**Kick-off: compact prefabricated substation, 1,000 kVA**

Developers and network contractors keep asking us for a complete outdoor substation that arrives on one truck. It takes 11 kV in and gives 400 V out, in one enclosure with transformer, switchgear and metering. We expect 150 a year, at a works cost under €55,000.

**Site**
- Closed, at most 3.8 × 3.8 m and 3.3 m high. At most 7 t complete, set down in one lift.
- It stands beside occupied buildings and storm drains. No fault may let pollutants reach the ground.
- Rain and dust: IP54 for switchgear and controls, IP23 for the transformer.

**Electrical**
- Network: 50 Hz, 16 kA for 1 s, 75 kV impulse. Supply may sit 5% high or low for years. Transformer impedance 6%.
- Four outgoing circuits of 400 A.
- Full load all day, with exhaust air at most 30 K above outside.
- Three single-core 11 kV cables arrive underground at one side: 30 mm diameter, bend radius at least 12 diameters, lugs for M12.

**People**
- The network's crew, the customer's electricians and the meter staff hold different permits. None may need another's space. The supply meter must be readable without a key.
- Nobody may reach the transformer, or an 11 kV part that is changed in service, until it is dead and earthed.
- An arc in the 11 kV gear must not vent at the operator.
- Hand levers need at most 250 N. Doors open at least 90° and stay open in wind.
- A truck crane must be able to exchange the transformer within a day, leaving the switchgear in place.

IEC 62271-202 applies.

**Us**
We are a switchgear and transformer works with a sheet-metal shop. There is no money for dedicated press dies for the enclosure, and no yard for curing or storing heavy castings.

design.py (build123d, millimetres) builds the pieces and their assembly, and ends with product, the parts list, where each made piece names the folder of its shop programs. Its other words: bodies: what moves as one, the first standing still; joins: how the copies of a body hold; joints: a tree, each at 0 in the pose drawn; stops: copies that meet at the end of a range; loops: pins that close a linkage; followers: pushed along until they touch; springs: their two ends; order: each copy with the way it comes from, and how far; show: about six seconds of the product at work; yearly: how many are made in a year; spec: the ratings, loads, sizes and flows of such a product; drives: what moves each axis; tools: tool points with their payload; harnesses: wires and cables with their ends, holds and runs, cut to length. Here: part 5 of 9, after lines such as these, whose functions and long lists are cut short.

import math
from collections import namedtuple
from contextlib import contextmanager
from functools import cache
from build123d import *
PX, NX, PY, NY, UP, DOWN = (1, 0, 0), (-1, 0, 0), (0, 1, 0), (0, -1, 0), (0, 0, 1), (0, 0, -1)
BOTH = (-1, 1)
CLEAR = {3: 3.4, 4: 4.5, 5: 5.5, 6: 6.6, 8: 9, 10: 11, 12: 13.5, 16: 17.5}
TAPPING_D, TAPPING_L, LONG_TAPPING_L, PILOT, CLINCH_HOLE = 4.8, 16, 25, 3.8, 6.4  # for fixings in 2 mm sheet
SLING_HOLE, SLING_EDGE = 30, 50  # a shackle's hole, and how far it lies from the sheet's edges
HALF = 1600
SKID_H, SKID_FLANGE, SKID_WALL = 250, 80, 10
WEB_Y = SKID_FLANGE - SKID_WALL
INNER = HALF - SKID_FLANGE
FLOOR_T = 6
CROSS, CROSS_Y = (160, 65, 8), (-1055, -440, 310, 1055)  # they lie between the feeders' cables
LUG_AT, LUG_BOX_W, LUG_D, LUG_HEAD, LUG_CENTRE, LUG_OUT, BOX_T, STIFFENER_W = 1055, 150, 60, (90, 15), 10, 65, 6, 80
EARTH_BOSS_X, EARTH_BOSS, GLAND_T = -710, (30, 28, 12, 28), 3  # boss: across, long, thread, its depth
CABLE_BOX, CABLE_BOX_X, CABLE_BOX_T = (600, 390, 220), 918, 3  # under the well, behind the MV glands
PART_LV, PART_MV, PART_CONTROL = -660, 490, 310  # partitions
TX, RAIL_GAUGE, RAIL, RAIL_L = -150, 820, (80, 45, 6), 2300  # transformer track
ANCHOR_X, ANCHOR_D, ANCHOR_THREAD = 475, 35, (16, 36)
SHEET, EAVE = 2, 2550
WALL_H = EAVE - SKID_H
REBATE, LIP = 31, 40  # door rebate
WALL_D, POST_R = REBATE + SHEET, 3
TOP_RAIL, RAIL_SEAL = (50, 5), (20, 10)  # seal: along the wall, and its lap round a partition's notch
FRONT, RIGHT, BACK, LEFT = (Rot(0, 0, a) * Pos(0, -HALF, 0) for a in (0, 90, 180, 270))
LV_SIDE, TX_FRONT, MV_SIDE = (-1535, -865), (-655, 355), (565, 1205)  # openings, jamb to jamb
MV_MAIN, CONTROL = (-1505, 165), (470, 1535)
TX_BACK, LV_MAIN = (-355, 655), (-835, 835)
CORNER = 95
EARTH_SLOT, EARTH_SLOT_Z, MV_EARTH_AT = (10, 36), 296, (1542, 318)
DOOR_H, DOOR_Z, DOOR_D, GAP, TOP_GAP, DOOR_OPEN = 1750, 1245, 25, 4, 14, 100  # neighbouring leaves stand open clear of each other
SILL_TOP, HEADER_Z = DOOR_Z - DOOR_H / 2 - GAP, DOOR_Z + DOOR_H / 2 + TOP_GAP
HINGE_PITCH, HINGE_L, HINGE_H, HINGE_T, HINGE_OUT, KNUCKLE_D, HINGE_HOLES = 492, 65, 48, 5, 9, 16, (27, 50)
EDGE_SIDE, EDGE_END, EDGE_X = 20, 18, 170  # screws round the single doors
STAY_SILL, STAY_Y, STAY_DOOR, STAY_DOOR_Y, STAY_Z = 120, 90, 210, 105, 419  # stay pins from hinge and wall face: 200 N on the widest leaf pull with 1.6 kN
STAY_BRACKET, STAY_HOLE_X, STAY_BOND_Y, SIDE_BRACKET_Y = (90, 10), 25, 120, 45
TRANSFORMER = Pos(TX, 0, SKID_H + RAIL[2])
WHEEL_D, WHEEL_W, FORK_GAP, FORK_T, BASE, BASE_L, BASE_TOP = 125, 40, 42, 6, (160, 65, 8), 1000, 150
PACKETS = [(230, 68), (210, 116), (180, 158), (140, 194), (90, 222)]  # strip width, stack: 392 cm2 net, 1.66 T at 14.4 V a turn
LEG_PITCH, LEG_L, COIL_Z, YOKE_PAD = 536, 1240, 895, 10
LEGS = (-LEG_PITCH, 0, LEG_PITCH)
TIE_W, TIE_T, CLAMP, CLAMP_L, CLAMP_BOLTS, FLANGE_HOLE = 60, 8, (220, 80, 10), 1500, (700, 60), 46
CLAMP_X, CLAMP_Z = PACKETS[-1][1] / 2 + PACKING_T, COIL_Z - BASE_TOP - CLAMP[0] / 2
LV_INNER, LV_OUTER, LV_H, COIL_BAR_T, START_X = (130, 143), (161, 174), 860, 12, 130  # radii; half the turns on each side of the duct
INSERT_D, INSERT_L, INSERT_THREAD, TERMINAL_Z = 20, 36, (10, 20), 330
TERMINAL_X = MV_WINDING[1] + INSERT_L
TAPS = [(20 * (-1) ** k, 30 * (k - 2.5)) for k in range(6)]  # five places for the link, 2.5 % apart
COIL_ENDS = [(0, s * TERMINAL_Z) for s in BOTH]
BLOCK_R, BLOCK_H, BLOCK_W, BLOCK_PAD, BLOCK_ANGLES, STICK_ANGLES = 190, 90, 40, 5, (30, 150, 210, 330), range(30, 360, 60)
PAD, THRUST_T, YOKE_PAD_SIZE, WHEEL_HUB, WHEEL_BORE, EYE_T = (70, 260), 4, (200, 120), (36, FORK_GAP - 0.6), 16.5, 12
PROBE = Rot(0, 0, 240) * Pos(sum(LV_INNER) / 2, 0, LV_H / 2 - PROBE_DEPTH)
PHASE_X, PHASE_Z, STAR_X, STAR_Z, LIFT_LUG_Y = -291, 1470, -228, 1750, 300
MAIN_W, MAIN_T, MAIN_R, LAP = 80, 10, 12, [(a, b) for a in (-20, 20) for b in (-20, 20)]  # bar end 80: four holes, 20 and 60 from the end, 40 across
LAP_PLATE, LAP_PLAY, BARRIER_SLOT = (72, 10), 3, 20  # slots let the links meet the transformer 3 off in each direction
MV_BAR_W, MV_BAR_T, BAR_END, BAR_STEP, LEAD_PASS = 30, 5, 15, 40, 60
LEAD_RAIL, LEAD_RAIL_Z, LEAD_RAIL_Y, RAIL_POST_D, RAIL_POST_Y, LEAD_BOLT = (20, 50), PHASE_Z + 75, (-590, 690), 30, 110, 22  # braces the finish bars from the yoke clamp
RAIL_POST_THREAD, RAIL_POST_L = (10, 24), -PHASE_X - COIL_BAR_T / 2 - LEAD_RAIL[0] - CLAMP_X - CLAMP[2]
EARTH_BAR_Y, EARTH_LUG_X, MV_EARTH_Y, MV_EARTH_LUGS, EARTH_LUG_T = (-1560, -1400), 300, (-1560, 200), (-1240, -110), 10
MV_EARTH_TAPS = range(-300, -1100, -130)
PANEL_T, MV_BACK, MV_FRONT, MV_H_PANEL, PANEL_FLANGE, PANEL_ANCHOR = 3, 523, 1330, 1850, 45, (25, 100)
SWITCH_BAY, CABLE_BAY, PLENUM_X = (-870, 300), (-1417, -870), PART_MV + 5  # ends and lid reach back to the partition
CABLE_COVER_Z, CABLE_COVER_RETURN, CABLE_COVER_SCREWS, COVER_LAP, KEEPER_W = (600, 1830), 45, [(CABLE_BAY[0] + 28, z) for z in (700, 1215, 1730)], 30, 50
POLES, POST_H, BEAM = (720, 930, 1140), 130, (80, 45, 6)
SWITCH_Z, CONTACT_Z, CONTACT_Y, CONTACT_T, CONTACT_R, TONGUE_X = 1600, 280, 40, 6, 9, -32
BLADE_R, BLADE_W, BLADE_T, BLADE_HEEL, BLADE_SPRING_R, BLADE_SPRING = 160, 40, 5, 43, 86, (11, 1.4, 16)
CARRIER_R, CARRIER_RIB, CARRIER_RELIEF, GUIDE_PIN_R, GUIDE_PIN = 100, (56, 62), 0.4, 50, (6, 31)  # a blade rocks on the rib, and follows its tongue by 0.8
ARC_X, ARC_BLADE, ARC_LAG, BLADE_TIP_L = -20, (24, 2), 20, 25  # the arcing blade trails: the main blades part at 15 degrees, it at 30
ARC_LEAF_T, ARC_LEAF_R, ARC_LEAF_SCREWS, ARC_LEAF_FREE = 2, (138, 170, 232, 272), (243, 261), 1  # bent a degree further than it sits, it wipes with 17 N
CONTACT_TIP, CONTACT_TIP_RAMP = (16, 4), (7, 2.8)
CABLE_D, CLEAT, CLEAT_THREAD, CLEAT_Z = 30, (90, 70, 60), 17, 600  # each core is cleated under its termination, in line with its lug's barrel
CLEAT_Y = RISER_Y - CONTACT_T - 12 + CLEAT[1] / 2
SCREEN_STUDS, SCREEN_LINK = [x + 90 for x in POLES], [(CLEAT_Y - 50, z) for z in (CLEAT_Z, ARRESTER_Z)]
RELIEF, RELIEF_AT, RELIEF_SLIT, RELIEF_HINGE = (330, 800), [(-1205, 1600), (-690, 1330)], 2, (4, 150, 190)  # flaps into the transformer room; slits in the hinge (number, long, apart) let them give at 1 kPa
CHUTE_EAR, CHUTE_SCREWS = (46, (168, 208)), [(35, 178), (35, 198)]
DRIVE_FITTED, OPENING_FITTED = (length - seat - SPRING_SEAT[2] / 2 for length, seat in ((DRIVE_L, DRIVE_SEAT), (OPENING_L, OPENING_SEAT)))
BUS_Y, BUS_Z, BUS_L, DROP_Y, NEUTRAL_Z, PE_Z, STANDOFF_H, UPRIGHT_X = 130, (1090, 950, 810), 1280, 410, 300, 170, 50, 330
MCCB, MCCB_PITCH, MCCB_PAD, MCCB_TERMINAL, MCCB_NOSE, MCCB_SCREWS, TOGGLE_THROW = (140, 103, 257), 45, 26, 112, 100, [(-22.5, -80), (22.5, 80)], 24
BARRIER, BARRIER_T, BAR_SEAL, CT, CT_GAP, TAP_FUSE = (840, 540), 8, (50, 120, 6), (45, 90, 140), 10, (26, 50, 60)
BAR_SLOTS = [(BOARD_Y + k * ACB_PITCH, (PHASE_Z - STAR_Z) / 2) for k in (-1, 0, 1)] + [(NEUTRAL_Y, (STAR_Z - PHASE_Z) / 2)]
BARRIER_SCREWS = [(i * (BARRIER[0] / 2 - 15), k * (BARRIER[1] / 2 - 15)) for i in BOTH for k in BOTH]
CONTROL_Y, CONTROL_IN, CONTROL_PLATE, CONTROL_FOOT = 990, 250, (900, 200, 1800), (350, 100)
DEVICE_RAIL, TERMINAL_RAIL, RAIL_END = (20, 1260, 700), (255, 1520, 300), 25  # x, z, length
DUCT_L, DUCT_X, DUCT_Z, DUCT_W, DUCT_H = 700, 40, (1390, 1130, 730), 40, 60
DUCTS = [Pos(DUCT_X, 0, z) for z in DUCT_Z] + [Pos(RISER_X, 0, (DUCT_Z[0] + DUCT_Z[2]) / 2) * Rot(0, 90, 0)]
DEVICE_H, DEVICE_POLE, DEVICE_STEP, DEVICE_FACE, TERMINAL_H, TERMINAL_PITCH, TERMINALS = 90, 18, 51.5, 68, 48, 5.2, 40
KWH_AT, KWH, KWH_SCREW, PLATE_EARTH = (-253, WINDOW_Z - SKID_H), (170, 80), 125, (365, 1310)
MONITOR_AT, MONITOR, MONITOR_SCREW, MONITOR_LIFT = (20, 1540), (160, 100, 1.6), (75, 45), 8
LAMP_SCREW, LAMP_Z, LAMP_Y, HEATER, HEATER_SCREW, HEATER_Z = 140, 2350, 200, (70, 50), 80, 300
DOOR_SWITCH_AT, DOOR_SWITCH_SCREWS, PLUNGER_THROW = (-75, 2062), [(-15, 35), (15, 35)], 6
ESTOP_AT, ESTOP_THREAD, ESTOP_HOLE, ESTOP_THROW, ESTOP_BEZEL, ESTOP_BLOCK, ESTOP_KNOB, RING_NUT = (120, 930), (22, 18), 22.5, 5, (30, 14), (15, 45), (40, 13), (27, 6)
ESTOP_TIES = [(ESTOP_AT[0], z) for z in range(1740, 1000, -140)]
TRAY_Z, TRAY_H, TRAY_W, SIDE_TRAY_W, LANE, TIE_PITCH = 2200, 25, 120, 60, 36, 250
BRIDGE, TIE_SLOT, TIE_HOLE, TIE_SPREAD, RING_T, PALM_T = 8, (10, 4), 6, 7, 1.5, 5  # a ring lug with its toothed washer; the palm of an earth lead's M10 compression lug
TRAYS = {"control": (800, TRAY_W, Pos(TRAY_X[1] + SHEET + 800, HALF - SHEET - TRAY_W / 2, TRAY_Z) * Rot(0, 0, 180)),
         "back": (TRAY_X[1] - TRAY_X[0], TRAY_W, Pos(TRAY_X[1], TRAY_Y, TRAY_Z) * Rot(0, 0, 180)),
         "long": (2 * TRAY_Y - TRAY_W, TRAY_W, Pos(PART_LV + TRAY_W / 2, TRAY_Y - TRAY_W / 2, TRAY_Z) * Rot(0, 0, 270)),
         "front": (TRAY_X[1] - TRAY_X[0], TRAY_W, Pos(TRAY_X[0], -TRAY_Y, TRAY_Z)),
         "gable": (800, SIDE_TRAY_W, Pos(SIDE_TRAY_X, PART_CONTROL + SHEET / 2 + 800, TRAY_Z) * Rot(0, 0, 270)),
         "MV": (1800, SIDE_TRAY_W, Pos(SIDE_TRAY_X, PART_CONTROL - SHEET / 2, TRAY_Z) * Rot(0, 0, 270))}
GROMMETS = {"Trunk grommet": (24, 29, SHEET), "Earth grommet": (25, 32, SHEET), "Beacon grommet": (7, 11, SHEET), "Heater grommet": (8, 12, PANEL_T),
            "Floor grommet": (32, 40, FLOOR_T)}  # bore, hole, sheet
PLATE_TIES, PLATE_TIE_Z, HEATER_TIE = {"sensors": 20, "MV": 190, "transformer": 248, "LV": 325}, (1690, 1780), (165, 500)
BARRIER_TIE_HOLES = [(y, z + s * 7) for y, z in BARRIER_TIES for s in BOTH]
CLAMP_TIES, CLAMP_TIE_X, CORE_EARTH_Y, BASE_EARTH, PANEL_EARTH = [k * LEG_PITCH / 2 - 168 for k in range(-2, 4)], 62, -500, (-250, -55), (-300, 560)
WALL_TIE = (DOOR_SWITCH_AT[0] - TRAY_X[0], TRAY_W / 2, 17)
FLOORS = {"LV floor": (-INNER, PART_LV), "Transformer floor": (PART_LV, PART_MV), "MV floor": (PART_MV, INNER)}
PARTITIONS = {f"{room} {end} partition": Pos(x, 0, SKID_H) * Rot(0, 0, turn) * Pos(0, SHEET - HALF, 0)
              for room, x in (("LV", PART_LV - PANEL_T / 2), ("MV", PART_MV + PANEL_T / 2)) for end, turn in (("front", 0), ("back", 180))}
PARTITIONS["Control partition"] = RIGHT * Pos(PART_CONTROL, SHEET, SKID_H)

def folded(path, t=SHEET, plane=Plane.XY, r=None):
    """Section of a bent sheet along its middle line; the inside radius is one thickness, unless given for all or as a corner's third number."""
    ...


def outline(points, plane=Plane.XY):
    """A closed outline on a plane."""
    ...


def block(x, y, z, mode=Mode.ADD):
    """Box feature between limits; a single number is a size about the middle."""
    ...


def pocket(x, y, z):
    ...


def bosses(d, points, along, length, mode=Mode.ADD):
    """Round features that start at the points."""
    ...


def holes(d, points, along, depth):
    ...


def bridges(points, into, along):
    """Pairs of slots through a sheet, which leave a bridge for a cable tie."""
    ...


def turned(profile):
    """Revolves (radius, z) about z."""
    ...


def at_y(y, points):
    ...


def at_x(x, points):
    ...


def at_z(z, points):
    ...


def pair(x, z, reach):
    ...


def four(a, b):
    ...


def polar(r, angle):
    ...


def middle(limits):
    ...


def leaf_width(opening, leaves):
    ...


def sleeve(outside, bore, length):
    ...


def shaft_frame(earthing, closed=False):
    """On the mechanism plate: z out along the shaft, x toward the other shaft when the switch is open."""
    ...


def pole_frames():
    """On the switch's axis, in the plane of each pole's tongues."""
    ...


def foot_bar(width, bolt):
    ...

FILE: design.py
@cache
def make_busbar_standoff():
    with BuildPart() as part:
        turned([(0, -10), (5, -10), (5, 0), (22, 0), (25, 12), (18, 18), (18, 32), (25, 38), (22, STANDOFF_H), (0, STANDOFF_H)])
        holes(10, [(0, 0, STANDOFF_H)], DOWN, 16)
    return part.part


def feeder_terminals():
    return [(k * MCCB_PITCH, -MCCB_PAD, s * MCCB_TERMINAL) for k in (-1, 0, 1) for s in BOTH]


@cache
def make_feeder_breaker():
    width, depth, height = MCCB
    with BuildPart() as part:
        block(width, (-depth, 0), height)
        block(MCCB_NOSE, (-depth - 11, -depth), MCCB_NOSE)
        with Locations(*feeder_terminals()):
            pocket(34, (-depth, 0), 34)
        holes(10, feeder_terminals(), PY, 18)
        holes(CLEAR[5], at_y(0, MCCB_SCREWS), NY, depth)
        holes(11, at_y(-32, MCCB_SCREWS), NY, depth)
        pocket(24.2, (-depth - 11, -depth), 16 + TOGGLE_THROW)
        pocket(34.2, (-depth - 0.1, 4.1 - depth), 40 + TOGGLE_THROW)
    return part.part


@cache
def make_feeder_toggle():
    with BuildPart() as part:
        block(34, (0, 4), 40)
        block(24, (-45, 0), 16)
    return part.part

@cache
def make_busbar_barrier():
    with BuildPart() as part:
        block((-BARRIER_T, 0), *BARRIER)
        holes(CLEAR[6], at_x(0, BARRIER_SCREWS), NX, BARRIER_T)
        with BuildSketch(Plane.YZ):
            with Locations(*BAR_SLOTS):
                SlotCenterToCenter(MAIN_W, BARRIER_SLOT, rotation=90)
        extrude(amount=-BARRIER_T, mode=Mode.SUBTRACT)
        holes(CLEAR[5], at_x(0, BARRIER_TIE_HOLES), NX, BARRIER_T)
    return part.part


@cache
def make_bar_seal():
    """Shuts the barrier's slot round its bar, and gives as far as the laps allow the bar to shift."""
    width, height, t = BAR_SEAL
    with BuildPart() as part:
        block((-t, 0), width, height)
        pocket((-t, 0), MAIN_T, MAIN_W)
    return part.part


@cache
def make_current_transformer():
    """Its two screws clamp it on the bar."""
    deep, width, height = CT
    with BuildPart() as part:
        with BuildSketch(Plane.YZ):
            RectangleRounded(width, height, 12)
        extrude(amount=-deep)
        block((-deep - 12, 0), MAIN_T + 20, MAIN_W - 20)
        pocket(4 * deep, (-MAIN_T / 2, MAIN_T / 2 + 2), MAIN_W + 2)  # CT window for bar 80x10
        bosses(5, [(-deep - 6, MAIN_T / 2, s * MAIN_W / 4) for s in BOTH], PY, 20)
    return part.part


@cache
def make_tap_fuse():
    """Its stud screws into the bar, so that no thin wire is left unfused."""
    width, depth, height = TAP_FUSE
    with BuildPart() as part:
        block(width, (0, depth), height)
        fillet(part.edges().filter_by(Axis.X).group_by(Axis.Y)[-1], 8)
        bosses(6, [(0, 0, 0)], NY, MAIN_T)
    return part.part


# ======================================================================== control room
def control_screws():
    """Screws in the control plate, by the thickness of what they hold: rails, ducts, and the ears of meter and heater."""
    ducts = [(at * Pos(s * (DUCT_L / 2 - RAIL_END), 0, 0)).position for at in DUCTS for s in BOTH]
    return {1: [p for x, z, length in (DEVICE_RAIL, TERMINAL_RAIL) for p in pair(x, z, length / 2 - RAIL_END)], 2: [(p.X, p.Z) for p in ducts],
            4: [(KWH_AT[0], KWH_AT[1] + s * KWH_SCREW) for s in BOTH] + pair(0, HEATER_Z, HEATER_SCREW)}


@cache
def make_control_plate():
    width, depth, height = CONTROL_PLATE
    m, x = SHEET / 2, (width - SHEET) / 2
    with BuildPart() as part:
        extrude(folded([(-x, depth), (-x, m), (x, m), (x, depth)]), amount=height)
        holes(PILOT, at_y(0, sum(control_screws().values(), [])), PY, SHEET)
        holes(CLINCH_HOLE, at_y(0, [PLATE_EARTH]), PY, SHEET)
        holes(ESTOP_HOLE, at_y(0, [ESTOP_AT]), PY, SHEET)  # 22 mm hole
        holes(SLING_HOLE, [(-width / 2, SLING_EDGE, height - SLING_EDGE)], PX, width)
        bridges(at_y(0, [HEATER_TIE, *ESTOP_TIES] + [(x, z) for x in PLATE_TIES.values() for z in PLATE_TIE_Z]), PY, UP)
        with Locations(*at_y(0, [MONITOR_AT])):
            holes(4.2, at_y(0, four(*MONITOR_SCREW)), PY, SHEET)
    return part.part


@cache
def make_control_foot():
    return foot_bar(CONTROL_PLATE[0], CONTROL_FOOT[0])


@cache
def din_rail(length):
    with BuildPart() as part:  # DIN rail 35 x 7.5
        extrude(folded([(-7, -17.5), (-7, -13), (-0.5, -13), (-0.5, 13), (-7, 13), (-7, 17.5)], 1, Plane.YZ, r=0.5), amount=length / 2, both=True)
        holes(5.3, at_y(0, pair(0, 0, length / 2 - RAIL_END)), NY, 1)
    return part.part


def din_foot(width):
    """Recess and hooks for the rail, whose back lies on y = 0."""
    pocket(width, (-7.5, -6.4), 35.2)
    pocket(width, (-7.5, 0), 31)


def din_device(poles):
    """Modular case with a terminal screw above and below each pole."""
    width = poles * DEVICE_POLE
    block(width, (-DEVICE_STEP, -3), DEVICE_H)
    block(width, (-DEVICE_FACE, -3), 45)
    din_foot(width)
    with GridLocations(DEVICE_POLE, 0, poles, 1):
        holes(7, [(0, -DEVICE_STEP, s * 34) for s in BOTH], PY, 6)


@cache
def make_miniature_breaker():
    with BuildPart() as part:
        din_device(2)
        extrude(outline([(-DEVICE_FACE, -10), (-DEVICE_FACE, 4), (-DEVICE_FACE - 10, 10), (-DEVICE_FACE - 12, 5)], Plane.YZ), amount=15, both=True)  # toggle
    return part.part


@cache
def make_fan_contactor():
    with BuildPart() as part:
        din_device(2)
        pocket(12, (-DEVICE_FACE, 2 - DEVICE_FACE), 6)  # flag window
    return part.part


@cache
def make_hygrostat():
    with BuildPart() as part:
        din_device(3)
        bosses(18, at_y(-DEVICE_FACE, pair(0, 0, 13)), NY, 5)  # dials
    return part.part


@cache
def make_power_supply():
    """Its battery keeps protection and beacons alive while the station is off."""
    with BuildPart() as part:
        din_device(9)
        with GridLocations(6, 0, 20, 1):
            pocket(2.5, (-DEVICE_FACE, 3 - DEVICE_FACE), 30)  # vents
    return part.part


@cache
def make_terminal_row():
    width = TERMINALS * TERMINAL_PITCH
    with BuildPart() as part:
        block(width, (-TERMINAL_H, -3), TERMINAL_H)
        din_foot(width)
        with GridLocations(TERMINAL_PITCH, 0, TERMINALS, 1):
            holes(3.6, [(0, -TERMINAL_H, s * 12) for s in BOTH], PY, 6)
        with GridLocations(TERMINAL_PITCH, 0, TERMINALS - 1, 1):
            pocket(0.6, (-TERMINAL_H, 4 - TERMINAL_H), TERMINAL_H)
    return part.part


@cache
def make_wiring_duct():
    """Every other finger is broken out for the wires."""
    with BuildPart() as part:
        block(DUCT_L, (-DUCT_H, 0), DUCT_W)
        pocket(DUCT_L, (8 - DUCT_H, -2), DUCT_W - 4)
        pocket(DUCT_L, (-DUCT_H, -2), DUCT_W - 7)
        add(make_duct_lid(), mode=Mode.SUBTRACT)
        with GridLocations(50, 0, DUCT_L // 50, 1):
            pocket(34, (-DUCT_H, -10), DUCT_W)
        holes(CLEAR[5], at_y(0, pair(0, 0, DUCT_L / 2 - RAIL_END)), NY, 2)
    return part.part


@cache
def make_duct_lid():
    """Its beads snap into the necks of the duct's fingers."""
    w = DUCT_W / 2
    side = [(0, w), (7, w), (7, w - 1), (5, w - 1.8), (5, w - 1), (1.5, w - 1)]
    with BuildPart() as part:
        extrude(outline([(y - DUCT_H, s * z) for s in BOTH for y, z in side[::-s]], Plane.YZ), amount=DUCT_L / 2, both=True)
    return part.part


@cache
def eared_unit(reach, height, depth):
    """Bought case with a fixing ear at each end, which lie on y = 0."""
    with BuildPart() as part:
        block(2 * reach - 24, (-depth, 0), height)
        fillet(part.edges().filter_by(Axis.X).group_by(Axis.Y)[0], 15)
        block(2 * reach + 20, (-4, 0), 24)
        holes(CLEAR[5], at_y(0, pair(0, 0, reach)), NY, 4)
    return part.part


@cache
def make_heater():
    height, depth = HEATER
    with BuildPart() as part:
        add(eared_unit(HEATER_SCREW, height, depth))
        with Locations((-10, 0, 0)), GridLocations(12, 0, 9, 1):
            pocket(8, (-depth, -12), height)  # between the fins
    return part.part


@cache
def make_energy_meter():
    """Its terminals lie toward +x."""
    width, depth = KWH
    with BuildPart() as part:
        add(eared_unit(KWH_SCREW, width, depth))
        pocket((-80, -40), (-depth, 2 - depth), 110)  # display
        pocket((45, 48), (-depth, 3 - depth), width)  # edge of the terminal cover
        bosses(16, [(-10, -depth, s * 40) for s in BOTH], NY, 3)
    return part.part


@cache
def make_monitor_board():
    with BuildPart() as part:
        block(MONITOR[0], MONITOR[1], (0, MONITOR[2]))
        holes(3.2, at_z(0, four(*MONITOR_SCREW)), UP, MONITOR[2])
    return part.part


@cache
def make_board_standoff():
    return sleeve(4.2, 3, SHEET + MONITOR_LIFT)


@cache
def make_door_switch():
    """Hangs behind the header's lip, on y = 0; the plunger runs on the y axis."""
    with BuildPart() as part:
        block(44, (0, 40), 40)
        block(44, (0, 6), (20, 44))
        holes(CLEAR[5], at_y(0, DOOR_SWITCH_SCREWS), PY, 6)
        holes(10.2, [(0, 0, 0)], PY, 20)
        holes(14.2, [(0, 20 - PLUNGER_THROW, 0)], PY, PLUNGER_THROW + 5)
    return part.part


@cache
def make_door_switch_plunger():
    with BuildPart() as part:
        bosses(10, [(0, -REBATE, 0)], PY, REBATE + 20)
        chamfer(part.edges().sort_by(Axis.Y)[0], 2)
        bosses(14, [(0, 20, 0)], PY, 3)
    return part.part


@cache
def make_stop_button():
    """22 mm device: the bezel stands on z = 0, the contact block lies behind the thread."""
    with BuildPart() as part:
        bosses(ESTOP_BEZEL[0], [(0, 0, 0)], UP, ESTOP_BEZEL[1])
        chamfer(part.edges().sort_by(Axis.Z)[-1], 2)
        bosses(ESTOP_THREAD[0], [(0, 0, 0)], DOWN, ESTOP_THREAD[1])
        block(ESTOP_BLOCK[0], ESTOP_BLOCK[0], (-ESTOP_BLOCK[1], 0))
        holes(16.2, [(0, 0, ESTOP_BEZEL[1])], DOWN, 3)
        holes(19.2, [(0, 0, ESTOP_BEZEL[1] - 3)], DOWN, ESTOP_THROW + 4)
    return part.part


@cache
def make_stop_knob():
    (d, high), top = ESTOP_KNOB, ESTOP_BEZEL[1]
    with BuildPart() as part:
        bosses(d, [(0, 0, top + ESTOP_THROW)], UP, high)
        fillet(part.edges().sort_by(Axis.Z)[-1], 7)
        bosses(16, [(0, 0, top - 3)], UP, ESTOP_THROW + 3)
        bosses(19, [(0, 0, top - 3)], DOWN, 4)
    return part.part


@cache
def make_ring_nut():
    with BuildPart() as part:
        with BuildSketch():
            RegularPolygon(RING_NUT[0] / 2, 8, major_radius=False)
            Circle(ESTOP_THREAD[0] / 2, mode=Mode.SUBTRACT)
        extrude(amount=RING_NUT[1])
    return part.part


# ======================================================================== cable ways
def tie_places(length):
    count = int(length // TIE_PITCH)
    return [length / 2 + (k - (count - 1) / 2) * TIE_PITCH for k in range(count)]


def tray(name, open_ends=False):
    """Channel along x with a row of tie bridges for each bundle; open ends let the long tray join from the side."""
    length, width, _ = TRAYS[name]
    m, y = SHEET / 2, (width - SHEET) / 2
    with BuildPart() as part:
        extrude(folded([(-y, TRAY_H), (-y, m), (y, m), (y, TRAY_H)], plane=Plane.YZ, r=POST_R), amount=length)
        bridges([(x, k * LANE, 0) for x in tie_places(length) for k in ((-1, 0, 1) if width == TRAY_W else (0,))], UP, PX)
        if open_ends:
            bridges([WALL_TIE], NY, UP)
            with Locations((0, 0, 0), (length, 0, 0)):
                pocket(2 * TRAY_W, (y - 6, width), (0, TRAY_H))
    return part.part


@cache
def make_control_tray():
    return tray("control")


@cache
def make_cross_tray():
    return tray("back", open_ends=True)


@cache
def make_long_tray():
    return tray("long")


@cache
def make_gable_tray():
    return tray("gable")


@cache
def make_mv_tray():
    return tray("MV")


@cache
def grommet(name):
    bore, hole, t = (size / 2 for size in GROMMETS[name])
    flange, cone = [(hole, t), (hole + 3, t), (hole + 2, t + 2), (bore, t + 2)], [(bore, -t - 4), (hole - 0.5, -t - 4), (hole + 0.8, -t - 1), (hole + 0.8, -t), (hole, -t)]
    with BuildPart() as part:
        turned(flange + cone)
    return part.part


@cache
def make_floor_grommet():
    """Its membrane is pierced on site."""
    with BuildPart() as part:
        add(grommet("Floor grommet"))
        Cylinder(GROMMETS["Floor grommet"][1] / 2, 1)
    return part.part


# ======================================================================== places of the copies, in the order of assembly
AT, BODIES = {}, {"frame": []}
JOINS, JOINTS, STOPS, LOOPS, FOLLOWERS, SPRINGS, DRIVES, ORDER = [], [], [], [], [], [], [], []
RINGS, TRAY_COPIES, LEAF_HINGES = {}, {}, {}
STEPS = [ORDER]
HOME, CRANE = Location(), 3000


def point(frame, p=(0, 0, 0)):
    return [round(v, 4) for v in (frame * Pos(*p)).position]


def way(frame, v):
    return [round(a - b, 6) for a, b in zip((frame * Pos(*v)).position, frame.position)]


def place(piece, at, body=None):
    """Adds a copy and gives its name."""
    AT.setdefault(piece, []).append(at)
    name = f"{piece}-{len(AT[piece])}"
    if body:
        BODIES.setdefault(body, []).append(name)
    return name


def frame_of(copy):
    piece, _, n = copy.rpartition("-")
    return AT[piece][int(n) - 1]


def step(names, frame, *moves):
    """A step of the order; the moves lead from the copies' place outward, in the frame."""
    if len(moves) > 1:
        STEPS[-1].append({"put": names, "path": [way(frame, m) for m in moves]})
    elif moves:
        STEPS[-1].append({"put": names, "from": way(frame, Vector(*moves[0]).normalized()), "travel": Vector(*moves[0]).length})
    else:
        STEPS[-1].append({"put": names})


def put(piece, at, *moves, body=None, **joins):
    """Places one copy as a step; the moves are in its own frame, the joins by kind."""
    name = place(piece, at, body)
    step([name], at, *moves)
    for kind, others in joins.items():
        JOINS.extend([name, other, kind] for other in ([others] if isinstance(others, str) else others))
    return name


def seat(piece, frame, points, out, body=None):
    return [place(piece, frame * Plane(p, z_dir=out).location, body) for p in points]


def fasten(piece, frame, points, out, body=None, then=()):
    """Screws, nuts or washers that seat at the points and face outward, as one step; then is the rest of their way out."""
    names = seat(piece, frame, points, out, body)
    length = piece.rpartition("x")[2]
    step(names, frame, Vector(out) * (int(length) + 2 if length.isdigit() else 26), *then)
    return names


def ring_screw(name, piece, frame, p, axis, out, body=None, then=()):
    """The screw of a ring lug that lies at p; the wire leaves along out."""
    screw, = fasten(piece, frame, [Vector(*p) + Vector(axis) * (PALM_T if "M10" in piece else RING_T)], axis, body, then)
    RINGS[name] = {"on": screw, "by": "ring " + piece.split()[-1].partition("x")[0], "at": point(frame, p), "out": way(frame, out), "row": way(frame, axis)}


def put_grommet(piece, p, out):
    put(piece, Plane(p, z_dir=out).location, (0, 0, 15))


@contextmanager
def aside(name, frame, *moves):
    """What is put inside is built apart and then goes in as one."""
    STEPS.append([])
    yield
    steps = STEPS.pop()
    STEPS[-1].append({"group": name, "steps": steps})
    step(["@" + name], frame, *moves)


def joint(name, kind, on, frame, axis, limits=None, **words):
    JOINTS.append({"name": name, "type": kind, "on": on, "moves": name, "at": point(frame), "axis": way(frame, axis), **({"range": limits} if limits else {}), **words})


def stops(name, ends, *between):
    STOPS.extend({"joint": name, "at": end, "between": list(between)} for end in ends)


def lay_skid():
    """Gives the skid channels by wall, and the floor plates by name."""
    rims = []
    for wall, name in ((FRONT, "Front"), (RIGHT, "Right"), (BACK, "Back"), (LEFT, "Left")):
        rims.append(put(f"{name} skid channel", wall, (0, -200, 0), weld=rims[-1:] + rims[:1] * (name == "Left")))
    beams = [put("Cross member", Pos(0, y - CROSS[1] / 2, SKID_H - FLOOR_T - CROSS[0] / 2), (0, 0, 300), weld=rims[1::2]) for y in CROSS_Y]
    for wall, rim in ((RIGHT, rims[1]), (LEFT, rims[3])):
        for s in BOTH:
            at = wall * Pos(s * LUG_AT, 0, SKID_H / 2)
            box = put("Lug box", at, (0, -100, 0), weld=rim)
            put("Lifting pin", at * Rot(90, 0, 0), (0, 0, 100), weld=[box, rim])
    for wall, rim in ((FRONT, rims[0]), (BACK, rims[2])):
        put("Web stiffener", wall * Pos(0, 0, SKID_H / 2), (0, -100, 0), weld=rim)
        put("Earth boss", wall * Pos(EARTH_BOSS_X, WEB_Y, SKID_H / 2) * Rot(90, 0, 0), (0, 0, 100), weld=rim)
    well = put("Cable box", Pos(CABLE_BOX_X, -INNER, SKID_H - FLOOR_T), (0, 0, 300), weld=rims[0])
    floors = {name: put(name, Pos(middle(x), 0, SKID_H), (0, 0, 50), weld=[*rims[::2], *beams]) for name, x in FLOORS.items()}
    JOINS.append([floors["MV floor"], well, "weld"])
    track = floors["Transformer floor"]
    for x, y in four(ANCHOR_X, RAIL_GAUGE / 2):
        put("Anchor post", Pos(TX + x, y, SKID_H), (0, 0, 50), weld=track)
    for s in BOTH:
        put("Transformer rail", Pos(TX + s * RAIL_GAUGE / 2, 0, SKID_H), (0, 0, 200), weld=track)
        put("Earth lug", Pos(TX + s * EARTH_LUG_X, EARTH_BAR_Y[1], SKID_H), (0, 0, 50), weld=track)
    for y in MV_EARTH_LUGS:
        put("Earth lug", Pos(MV_EARTH_AT[0] - MAIN_T / 2, y, SKID_H) * Rot(0, 0, 90), (0, 0, 50), weld=floors["MV floor"])
    return rims, floors


def lay_walls(rims, floors):
    """Gives the sill of each doorway."""
    walls = (FRONT, RIGHT, BACK, LEFT)
    corners = [put(f"{name} corner post", wall * Pos(HALF, 0, SKID_H), (0, 0, 100), weld=rim) for name, wall, rim in zip(("MV", "Control", "Back", "LV"), walls, rims)]

    def stand(piece, k, x, beside=()):
        return put(piece, walls[k] * Pos(x, 0, SKID_H), (0, -100, 0), weld=[rims[k], *beside])

    lv_post, mv_post, mullion = stand("LV door post", 0, LV_SIDE[1]), stand("MV door post", 0, TX_FRONT[1]), stand("Gable mullion", 1, MV_MAIN[1])
    back = stand("Control back wall", 2, CORNER - HALF, [corners[1]]), stand("LV back wall", 2, TX_BACK[1], [corners[2]])
    stand("Louvred wall", 2, TX_BACK[0], back)
    left = stand("LV left wall", 3, CORNER - HALF, [corners[2]]), stand("LV right wall", 3, LV_MAIN[1], [corners[3]])
    sills = {}
    for door, kind, k, opening, posts, hinged in (("lv side", "LV side", 0, LV_SIDE, (corners[3], lv_post), [1]), ("front", "Front", 0, TX_FRONT, (lv_post, mv_post), BOTH),
                                                  ("mv side", "MV side", 0, MV_SIDE, (mv_post, corners[0]), [1]), ("mv", "Wide", 1, MV_MAIN, (corners[0], mullion), BOTH),
                                                  ("control", "Control", 1, CONTROL, (mullion, corners[1]), BOTH), ("lv", "Wide", 3, LV_MAIN, left, BOTH)):
        for s in hinged:
            put("Hinge backing bar", walls[k] * Pos(hinge_x(opening, s) + s * middle(HINGE_HOLES), SHEET, DOOR_Z), (0, 0, WALL_H), weld=posts[s > 0])
        sills[door] = put(f"{kind} sill", walls[k] * Pos(middle(opening), 0, SILL_TOP), (0, -100, 0), weld=[rims[k], *posts])
        header = put(f"{kind} header", walls[k] * Pos(middle(opening), 0, HEADER_Z), (0, -100, 0), weld=posts)
        lips = walls[k] * Pos(middle(opening), WALL_D, DOOR_Z)
        for s in BOTH if len(hinged) < 2 else ():
            put("Jamb nut bar", lips * Pos(s * (leaf_width(opening, 1) / 2 - EDGE_SIDE), 0, 0), (0, 100, 0), weld=posts[s > 0])
            put("Transom nut bar", lips * Pos(0, 0, s * (DOOR_H / 2 - EDGE_END)) * Rot(0, 90, 0), (0, 100, 0), weld=header if s > 0 else sills[door])
        for s in hinged:
            piece, on = ("Stay bracket", [rims[k], sills[door]]) if hinged == BOTH else ("Side stay bracket", rims[k])
            put(piece, walls[k] * Pos(hinge_x(opening, s) - s * (STAY_SILL + STAY_HOLE_X), 0, SKID_H), (0, 0, 200), weld=on)
    for x, piece, turn, floor, ends in ((PART_LV, "Busbar partition", 0, "LV", (lv_post, back[1])), (PART_MV, "Bushing partition", 180, "MV", (mv_post, back[0]))):
        at = Pos(x, 0, SKID_H) * Rot(0, 0, turn)
        mid = put(piece, at, (0, 0, WALL_H), weld=floors[f"{floor} floor"])
        for end, side in zip(ends, ("front", "back")):
            put(f"{floor} {side} partition", PARTITIONS[f"{floor} {side} partition"], (0, 0, WALL_H), weld=[mid, end])
    put("Control partition", PARTITIONS["Control partition"], (0, 0, WALL_H), weld=[mid, mullion])
    put("Cover keeper", Pos(PART_MV + (PANEL_T + SHEET) / 2, CABLE_BAY[0] - 2 * PANEL_T - 1, CABLE_COVER_Z[0]), (100, 0, 0), weld="MV front partition-1")
    for name, piece, on in (("control", "Control tray", [back[0], "MV back partition-1"]), ("back", "Cross tray", back),
                            ("front", "Cross tray", [lv_post, mv_post]), ("long", "Long tray", ["Busbar partition-1"]),
                            ("gable", "Gable tray", [mullion, "Control partition-1"]), ("MV", "MV tray", [mullion, corners[0]])):
        TRAY_COPIES[name] = put(piece, TRAYS[name][2], (0, 0, 400), weld=on)
    tops = [put(f"{name} top rail", wall * Pos(0, WALL_D, EAVE), (0, 0, 100), weld=posts) for name, wall, posts in (("Front", FRONT, (lv_post, mv_post, corners[0])), ("Back", BACK, back))]
    for wall, posts in ((RIGHT, [mullion]), (LEFT, left)):
        put("Gable top rail", wall * Pos(0, WALL_D, EAVE), (0, 0, 100), weld=[*tops, *posts])
    return sills


def hinge_x(opening, side):
    return opening[side > 0] - side * GAP / 2


def lay_earthing():
    at = Pos(TX, EARTH_BAR_Y[1], EARTH_SLOT_Z)
    put("Main earth bar", at, (0, -5, 0), (0, 0, 80), (0, 400, 0), (TRAY_W, 0, 0))
    fasten("Bolt M10x20", at, at_y(-MAIN_T, pair(0, 0, EARTH_LUG_X)), NY)
    for name, k in (("bar from board", -2), ("bar from base", -1)):
        ring_screw(name, "Lap bolt M10x20", at, (k * EARTH_LUG_X / 3, -MAIN_T, 0), NY, UP)
    ring_screw("bar from MV bar", "Lap bolt M10x20", at, (2 * EARTH_LUG_X / 3, 0, 0), PY, UP)
    at = Pos(MV_EARTH_AT[0] - MAIN_T / 2, 0, MV_EARTH_AT[1]) * Rot(0, 0, 90)
    put("MV earth bar", at, (0, 0, 40), (0, 150, 0))
    fasten("Bolt M10x20", at, [(y, -MAIN_T, 0) for y in MV_EARTH_LUGS], NY, then=[(0, 0, 30), (0, 200, 0)])
    for name, k in (("bar from panel", 0), ("bar from arresters", -2), ("MV bar", -1)):
        ring_screw(name, "Lap bolt M10x20", at, (MV_EARTH_TAPS[k], 0, 0), PY, UP, then=[(0, 150, 0)])


def lay_seals():
    """Stuck on after painting, they keep the transformer room's dust from its neighbours."""
    for y, z in RELIEF_AT:
        put("Relief seal", Pos(PART_MV + (PANEL_T + SHEET) / 2, y, z), (100, 0, 0), glue="MV front partition-1")
    for room, x, s in (("LV", PART_LV, -1), ("MV", PART_MV, 1)):
        for end, wall, k in (("front", FRONT, 1), ("back", BACK, -1)):
            put("Rail seal", wall * Pos(k * (x + s * (PANEL_T + SHEET + RAIL_SEAL[0]) / 2), 0, EAVE), (0, 0, -100), glue=f"{room} {end} partition-1")


def along(start, end):
    """Frame of an MV bar that lies against +x, from one terminal toward another."""
    return Plane(start, x_dir=(0, end[1] - start[1], end[2] - start[2]), z_dir=PX).location


def lay_transformer():
    core, lift = TRANSFORMER * Pos(0, 0, COIL_Z), (0, 0, 1500)
    sides = [core * Rot(0, 0, a) for a in (0, 180)]

    def clamp_up(piece, z):
        clamps = [put(piece, side * Pos(CLAMP_X, 0, z), (0, 0, 1500)) for side in sides]
        at, grip = core * Pos(0, 0, z), CLAMP_X + CLAMP[2]
        for side in sides:
            fasten("Lap bolt M12x20", side, [(grip, y, z) for y in LEGS], PX)
        fasten("Bolt M16x280", at, at_x(grip, four(*CLAMP_BOLTS)), PX)
        fasten("Nut M16", at, at_x(-grip, four(*CLAMP_BOLTS)), NX)
        return clamps

    with aside("transformer", HOME, (0, 0, 180), (TRAY_W, 0, 0), (0, 0, CRANE)):
        pads = []
        for s in BOTH:
            at = TRANSFORMER * Pos(0, s * RAIL_GAUGE / 2, 0)
            base = put("Transformer base", at * Pos(0, 0, BASE_TOP), (0, 0, 100))
            for turn in (0, 180):
                axle, cheek = at * Rot(0, 0, turn) * Pos(RAIL_GAUGE / 2, 0, WHEEL_D / 2), FORK_GAP / 2 + FORK_T
                put("Wheel fork", axle, (0, 0, -100), weld=base)
                put("Transformer wheel", axle * Rot(0, 90, 0), (150, 0, 0))
                fasten("Bolt M16x75", axle, [(cheek, 0, 0)], PX)
                fasten("Lock nut M16", axle, [(-cheek, 0, 0)], NX)  # run up to the fork only, so that the wheel turns
            pads.append(put("Yoke pad", at * Pos(0, 0, BASE_TOP), (0, 0, 50), glue=base))
        yoke = put("Core yoke", core * Pos(0, 0, -LEG_L / 2), lift, glue=pads)  # yokes and legs are interleaved in step laps, clamped, and then coated with epoxy
        legs = [put("Outer core leg" if y else "Middle core leg", core * Pos(0, y, 0) * Rot(0, 0, 180 * (y < 0)), lift, glue=yoke) for y in LEGS]
        for side in sides:
            packing = put("Yoke packing", side * Pos(CLAMP_X, 0, -LEG_L / 2), (100, 0, 0), glue=yoke)
            for y in LEGS:
                put("Tie plate", side * Pos(CLAMP_X, y, 0), (100, 0, 0), glue=packing)  # and banded to the leg with resin-bonded glass tape
        lower = clamp_up("Lower yoke clamp", -CLAMP_Z)
        feet = four(CLAMP_X + FLANGE_HOLE, RAIL_GAUGE / 2)
        for side in (feet[:2], feet[2:]):
            fasten("Bolt M16x35", TRANSFORMER, at_z(BASE_TOP + CLAMP[2], side), UP)
        fasten("Nut M16", TRANSFORMER, at_z(BASE_TOP - BASE[2], feet), DOWN)
        seats = [core * Pos(s * polar(BLOCK_R, BLOCK_ANGLES[0])[0], 0, 0) for s in (1, -1)]
        cushions = [put("Coil pad", at * Pos(0, 0, -LV_H / 2 - BLOCK_H - BLOCK_PAD), lift, glue=clamp) for at, clamp in zip(seats, lower)]
        tops = [], []
        for k, y in enumerate(LEGS):
            coil, foot = core * Pos(0, y, 0), Pos(BLOCK_R, 0, -LV_H / 2 - BLOCK_H)
            r = (LV_OUTER[0] - LV_INNER[1]) / 2
            sticks = [put("Duct stick", coil * Pos(*p), lift, glue=legs[k]) for p in four(PACKETS[2][1] / 2 + r, PACKETS[3][0] / 2 + r)]
            put("Core tube", coil, lift, glue=sticks)
            for a in BLOCK_ANGLES:
                put("Coil block", coil * Rot(0, 0, a) * foot, lift, glue=cushions[90 < a < 270])
            cast("MV coil casting", coil, lift, [place("MV winding", coil)], seat("Brass insert", coil, at_x(TERMINAL_X, COIL_ENDS + TAPS), PX))
            put("Insulating cylinder", coil * Pos(0, 0, -LV_H / 2), lift)
            with aside(f"LV coil {k + 1}", HOME, lift):
                start = put("Start bar", coil)
                winding = put("LV winding", coil, (0, 0, -1100), weld=start)
                for a in STICK_ANGLES:
                    put("Duct stick", coil * Rot(0, 0, a) * Pos(middle((LV_INNER[1], LV_OUTER[0])), 0, 0), (0, 0, -LV_H), glue=winding)
                put("Finish bar", coil, (0, 0, -1100), weld=winding)
                put("Temperature probe", coil * PROBE, (0, 0, 100), glue=winding)
            for a in BLOCK_ANGLES:
                tops[90 < a < 270].append(put("Coil block", coil * Rot(0, 0, a) * Rot(180, 0, 0) * foot, (0, 0, -400)))
        for at, under in zip(seats, tops):
            put("Thrust plate", at * Pos(0, 0, LV_H / 2 + BLOCK_H), (0, 0, 400), glue=under)
        yoke = put("Core yoke", core * Pos(0, 0, LEG_L / 2) * Rot(180, 0, 0), (0, 0, -500), glue=legs)
        for side in sides:
            put("Yoke packing", side * Pos(CLAMP_X, 0, LEG_L / 2), (0, 0, 300), glue=yoke)
        upper = clamp_up("Upper yoke clamp", CLAMP_Z)
        for side, clamp in zip(sides, upper):
            for s in BOTH:
                put("Lifting eye", side * Pos(CLAMP_X + 20, s * LIFT_LUG_Y, CLAMP_Z + CLAMP[0] / 2), (0, 0, 200), weld=clamp)
        fasten("Patch bolt M12x25", core, [(x, leg + y, LV_H / 2 + BLOCK_H + THRUST_T + 25) for leg in LEGS for x, y in (polar(BLOCK_R, a) for a in BLOCK_ANGLES)], UP)  # these press the coils
        rail = TRANSFORMER * Pos(PHASE_X + COIL_BAR_T / 2, 0, LEAD_RAIL_Z)
        for y in LEGS:
            put("Rail post", rail * Pos(LEAD_RAIL[0] + RAIL_POST_L, y + RAIL_POST_Y, 0) * Rot(0, -90, 0), (0, 0, 200), weld=upper[1])
        put("Lead rail", rail, (0, 0, 400))
        fasten("Bolt M10x40", rail, [(0, y + RAIL_POST_Y, 0) for y in LEGS], NX)
        bolts = [(y + s * LEAD_BOLT, 0) for y in LEGS for s in BOTH]
        fasten("Bolt M10x45", rail, at_x(-COIL_BAR_T, bolts), NX)
        step(seat("Lap nut M10", rail, at_x(LEAD_RAIL[0], bolts), PX), rail, (15, 0, 0), (0, 0, 400))
        taps = [[(TERMINAL_X, leg + y, z) for y, z in TAPS[2:4]] for leg in LEGS]
        for ends in taps:
            put("Tap link", core * along(*ends), (0, 0, 30), (200, 0, 0))
        fasten("Lap bolt M10x25", core * Pos(MV_BAR_T, 0, 0), sum(taps, []), PX, then=[(200, 0, 0)])
        for piece, top, bottom in (("Short delta link", 1, 0), ("Short delta link", 2, 1), ("Long delta link", 0, 2)):
            put(piece, core * along((TERMINAL_X, LEGS[top], TERMINAL_Z), (TERMINAL_X, LEGS[bottom], -TERMINAL_Z)), (0, 0, 200))
        fasten("Lap bolt M10x25", core * Pos(MV_BAR_T, 0, 0), [(TERMINAL_X, y, TERMINAL_Z) for y in LEGS], PX, then=[(200, 0, 0)])
        star = TRANSFORMER * Pos(STAR_X - COIL_BAR_T / 2, 0, STAR_Z)
        put("Star bar", star, (0, 0, 200))
        for y in LEGS:
            bolt_lap(star * Pos(0, y, 0), COIL_BAR_T, (0, 0, 200))
        ring_screw("core", "Screw M8x10", AT["Upper yoke clamp"][0], (FLANGE_HOLE, CORE_EARTH_Y, CLAMP[0] / 2), UP, NX)
        ring_screw("base", "Lap bolt M10x20", AT["Transformer base"][0], (*BASE_EARTH, 0), UP, NY)
    anchors = at_z(BASE_TOP, four(ANCHOR_X, RAIL_GAUGE / 2))
    fasten("Bolt M16x35", TRANSFORMER, anchors[:2], UP, then=[(TRAY_W, 0, 0)])
    fasten("Bolt M16x35", TRANSFORMER, anchors[2:], UP)


def cast(piece, at, move, *inserts, body=None, bare=()):
    """The sets of inserts are laid in the mould and the resin is cast over all but the bare ones; then the whole goes in."""
    with aside(f"cast over {inserts[0][0]}", at, move):
        for names in inserts:
            step(names, at, (100, 0, 0))
        put(piece, at, (0, 1000, 0), body=body, overmould=[name for name in sum(inserts, []) if name not in bare])


def bolt_lap(face, behind, *moves):
    """Bolts a main bar to the one behind it; the two meet on the frame's x = 0."""
    put("Lap plate", face * Pos(behind, 0, 0), *moves)
    fasten("Lap bolt M12x35", face, at_x(-MAIN_T, LAP), NX)


def lay_cleats():
    """What holds the site's cables and earths their screens."""
    web, out = CLEAT_Y + MV_BAR_T + BEAM[2], [(0, 0, 150), (0, -600, 0)]
    put("Screen earth bar", Pos(MV_FRONT, CLEAT_Y, CLEAT_Z), (-80, -10, 0), *out)
    step([place("Cable cleat", Pos(x, CLEAT_Y, CLEAT_Z)) for x in POLES], HOME, (0, -10, 0), *out)
    fasten("Bolt M10x25", HOME, [(x, web, CLEAT_Z) for x in POLES], PY, then=[(0, 45, 0), *out])
    fasten("Bolt M10x35", HOME, [(x, web, CLEAT_Z) for x in SCREEN_STUDS], PY, then=[(0, 45, 0), *out])
    fasten("Lap nut M10", HOME, [(x, CLEAT_Y, CLEAT_Z) for x in SCREEN_STUDS], NY, then=out)
    step([place("Screen earth link", along(*at_x(MV_FRONT - 2 * MV_BAR_T, SCREEN_LINK)))], HOME, (-80, 0, 0), *out)
    fasten("Lap bolt M10x30", HOME, at_x(MV_FRONT + PANEL_T, SCREEN_LINK), PX)
    fasten("Nut M10", HOME, at_x(MV_FRONT - 2 * MV_BAR_T, SCREEN_LINK), NX, then=[(-40, 0, 0), *out])

def lay_rotor():
    """Carriers, arcing blades, tips and pins are."""
    body, back, poles, face = "load switch", Pos(MV_BACK, 0, SWITCH_Z), pole_frames(), CONTACT_T / 2 + BLADE_T
    with aside("rotor", HOME, (1000, 0, 0)):
        stubs = [place("Tail stub", back * Rot(0, 90, 0), body), place("Drive stub", shaft_frame(False, True), body)]
        blades, tips, pins, carriers = [], [], [], []
        for at in poles:
            blades.append(place("Arcing blade", at * Pos(ARC_X, 0, 0), body))
            tips += [place("Blade tip", at * Rot(ARC_LAG + turn, 0, 0) * Pos(ARC_X, 0, BLADE_R), body) for turn in (0, 180)]
            pins += seat("Guide pin", at, [(ARC_X - ARC_BLADE[1] / 2, 0, s * GUIDE_PIN_R) for s in BOTH], PX, body)
            carriers.append(place("Blade carrier", at, body))
            JOINS.extend([[name, blades[-1], "solder"] for name in tips[-2:] + pins[-2:]] + [[carriers[-1], pin, "solder"] for pin in pins[-2:]])
        cast("Switch rotor", back, (0, 100, 0), stubs + blades, tips + pins, carriers, body=body, bare=tips + pins)
        for end in (HOME, Rot(180, 0, 0)):
            step([place("Switch blade", at * end * Rot(0, 0, turn) * Pos(BLADE_T / 2 - face, 0, 0), body) for at in poles for turn in (0, 180)], end, (0, 0, 80))
        for piece, x, toward in (("Screw M6x40", -face, NX), ("Contact spring", face, PX), ("Lock nut M6", face + BLADE_SPRING[2], PX)):
            fasten(piece, HOME, [point(at, (x, 0, s * BLADE_SPRING_R)) for at in poles for s in BOTH], toward, body, [Vector(toward) * 20, (0, 100, 0)])


def lay_interrupter(at, chute_way, leaf_way, swing=0):
    """Chute and arcing contact of one break; the frame's z leads from the switch's axis to the tongue."""
    put("Arc chute", at, *chute_way)
    if swing:
        STEPS[-1][-1]["turn"] = {"at": point(at), "axis": NX, "angle": swing}
    fasten("Screw M6x25", at, at_x(CONTACT_T / 2, CHUTE_SCREWS), PX)
    with aside(f"arcing contact {len(AT['Arc chute'])}", at, *leaf_way):
        put("Contact tip", at * Pos(ARC_X + ARC_BLADE[1] / 2 + CONTACT_TIP[1], 0, ARC_LEAF_R[0]), (-20, 0, 0), solder=put("Arcing contact", at))
    fasten("Flange screw", at, [(-CONTACT_T / 2 - ARC_LEAF_T, 0, r) for r in ARC_LEAF_SCREWS], NX)
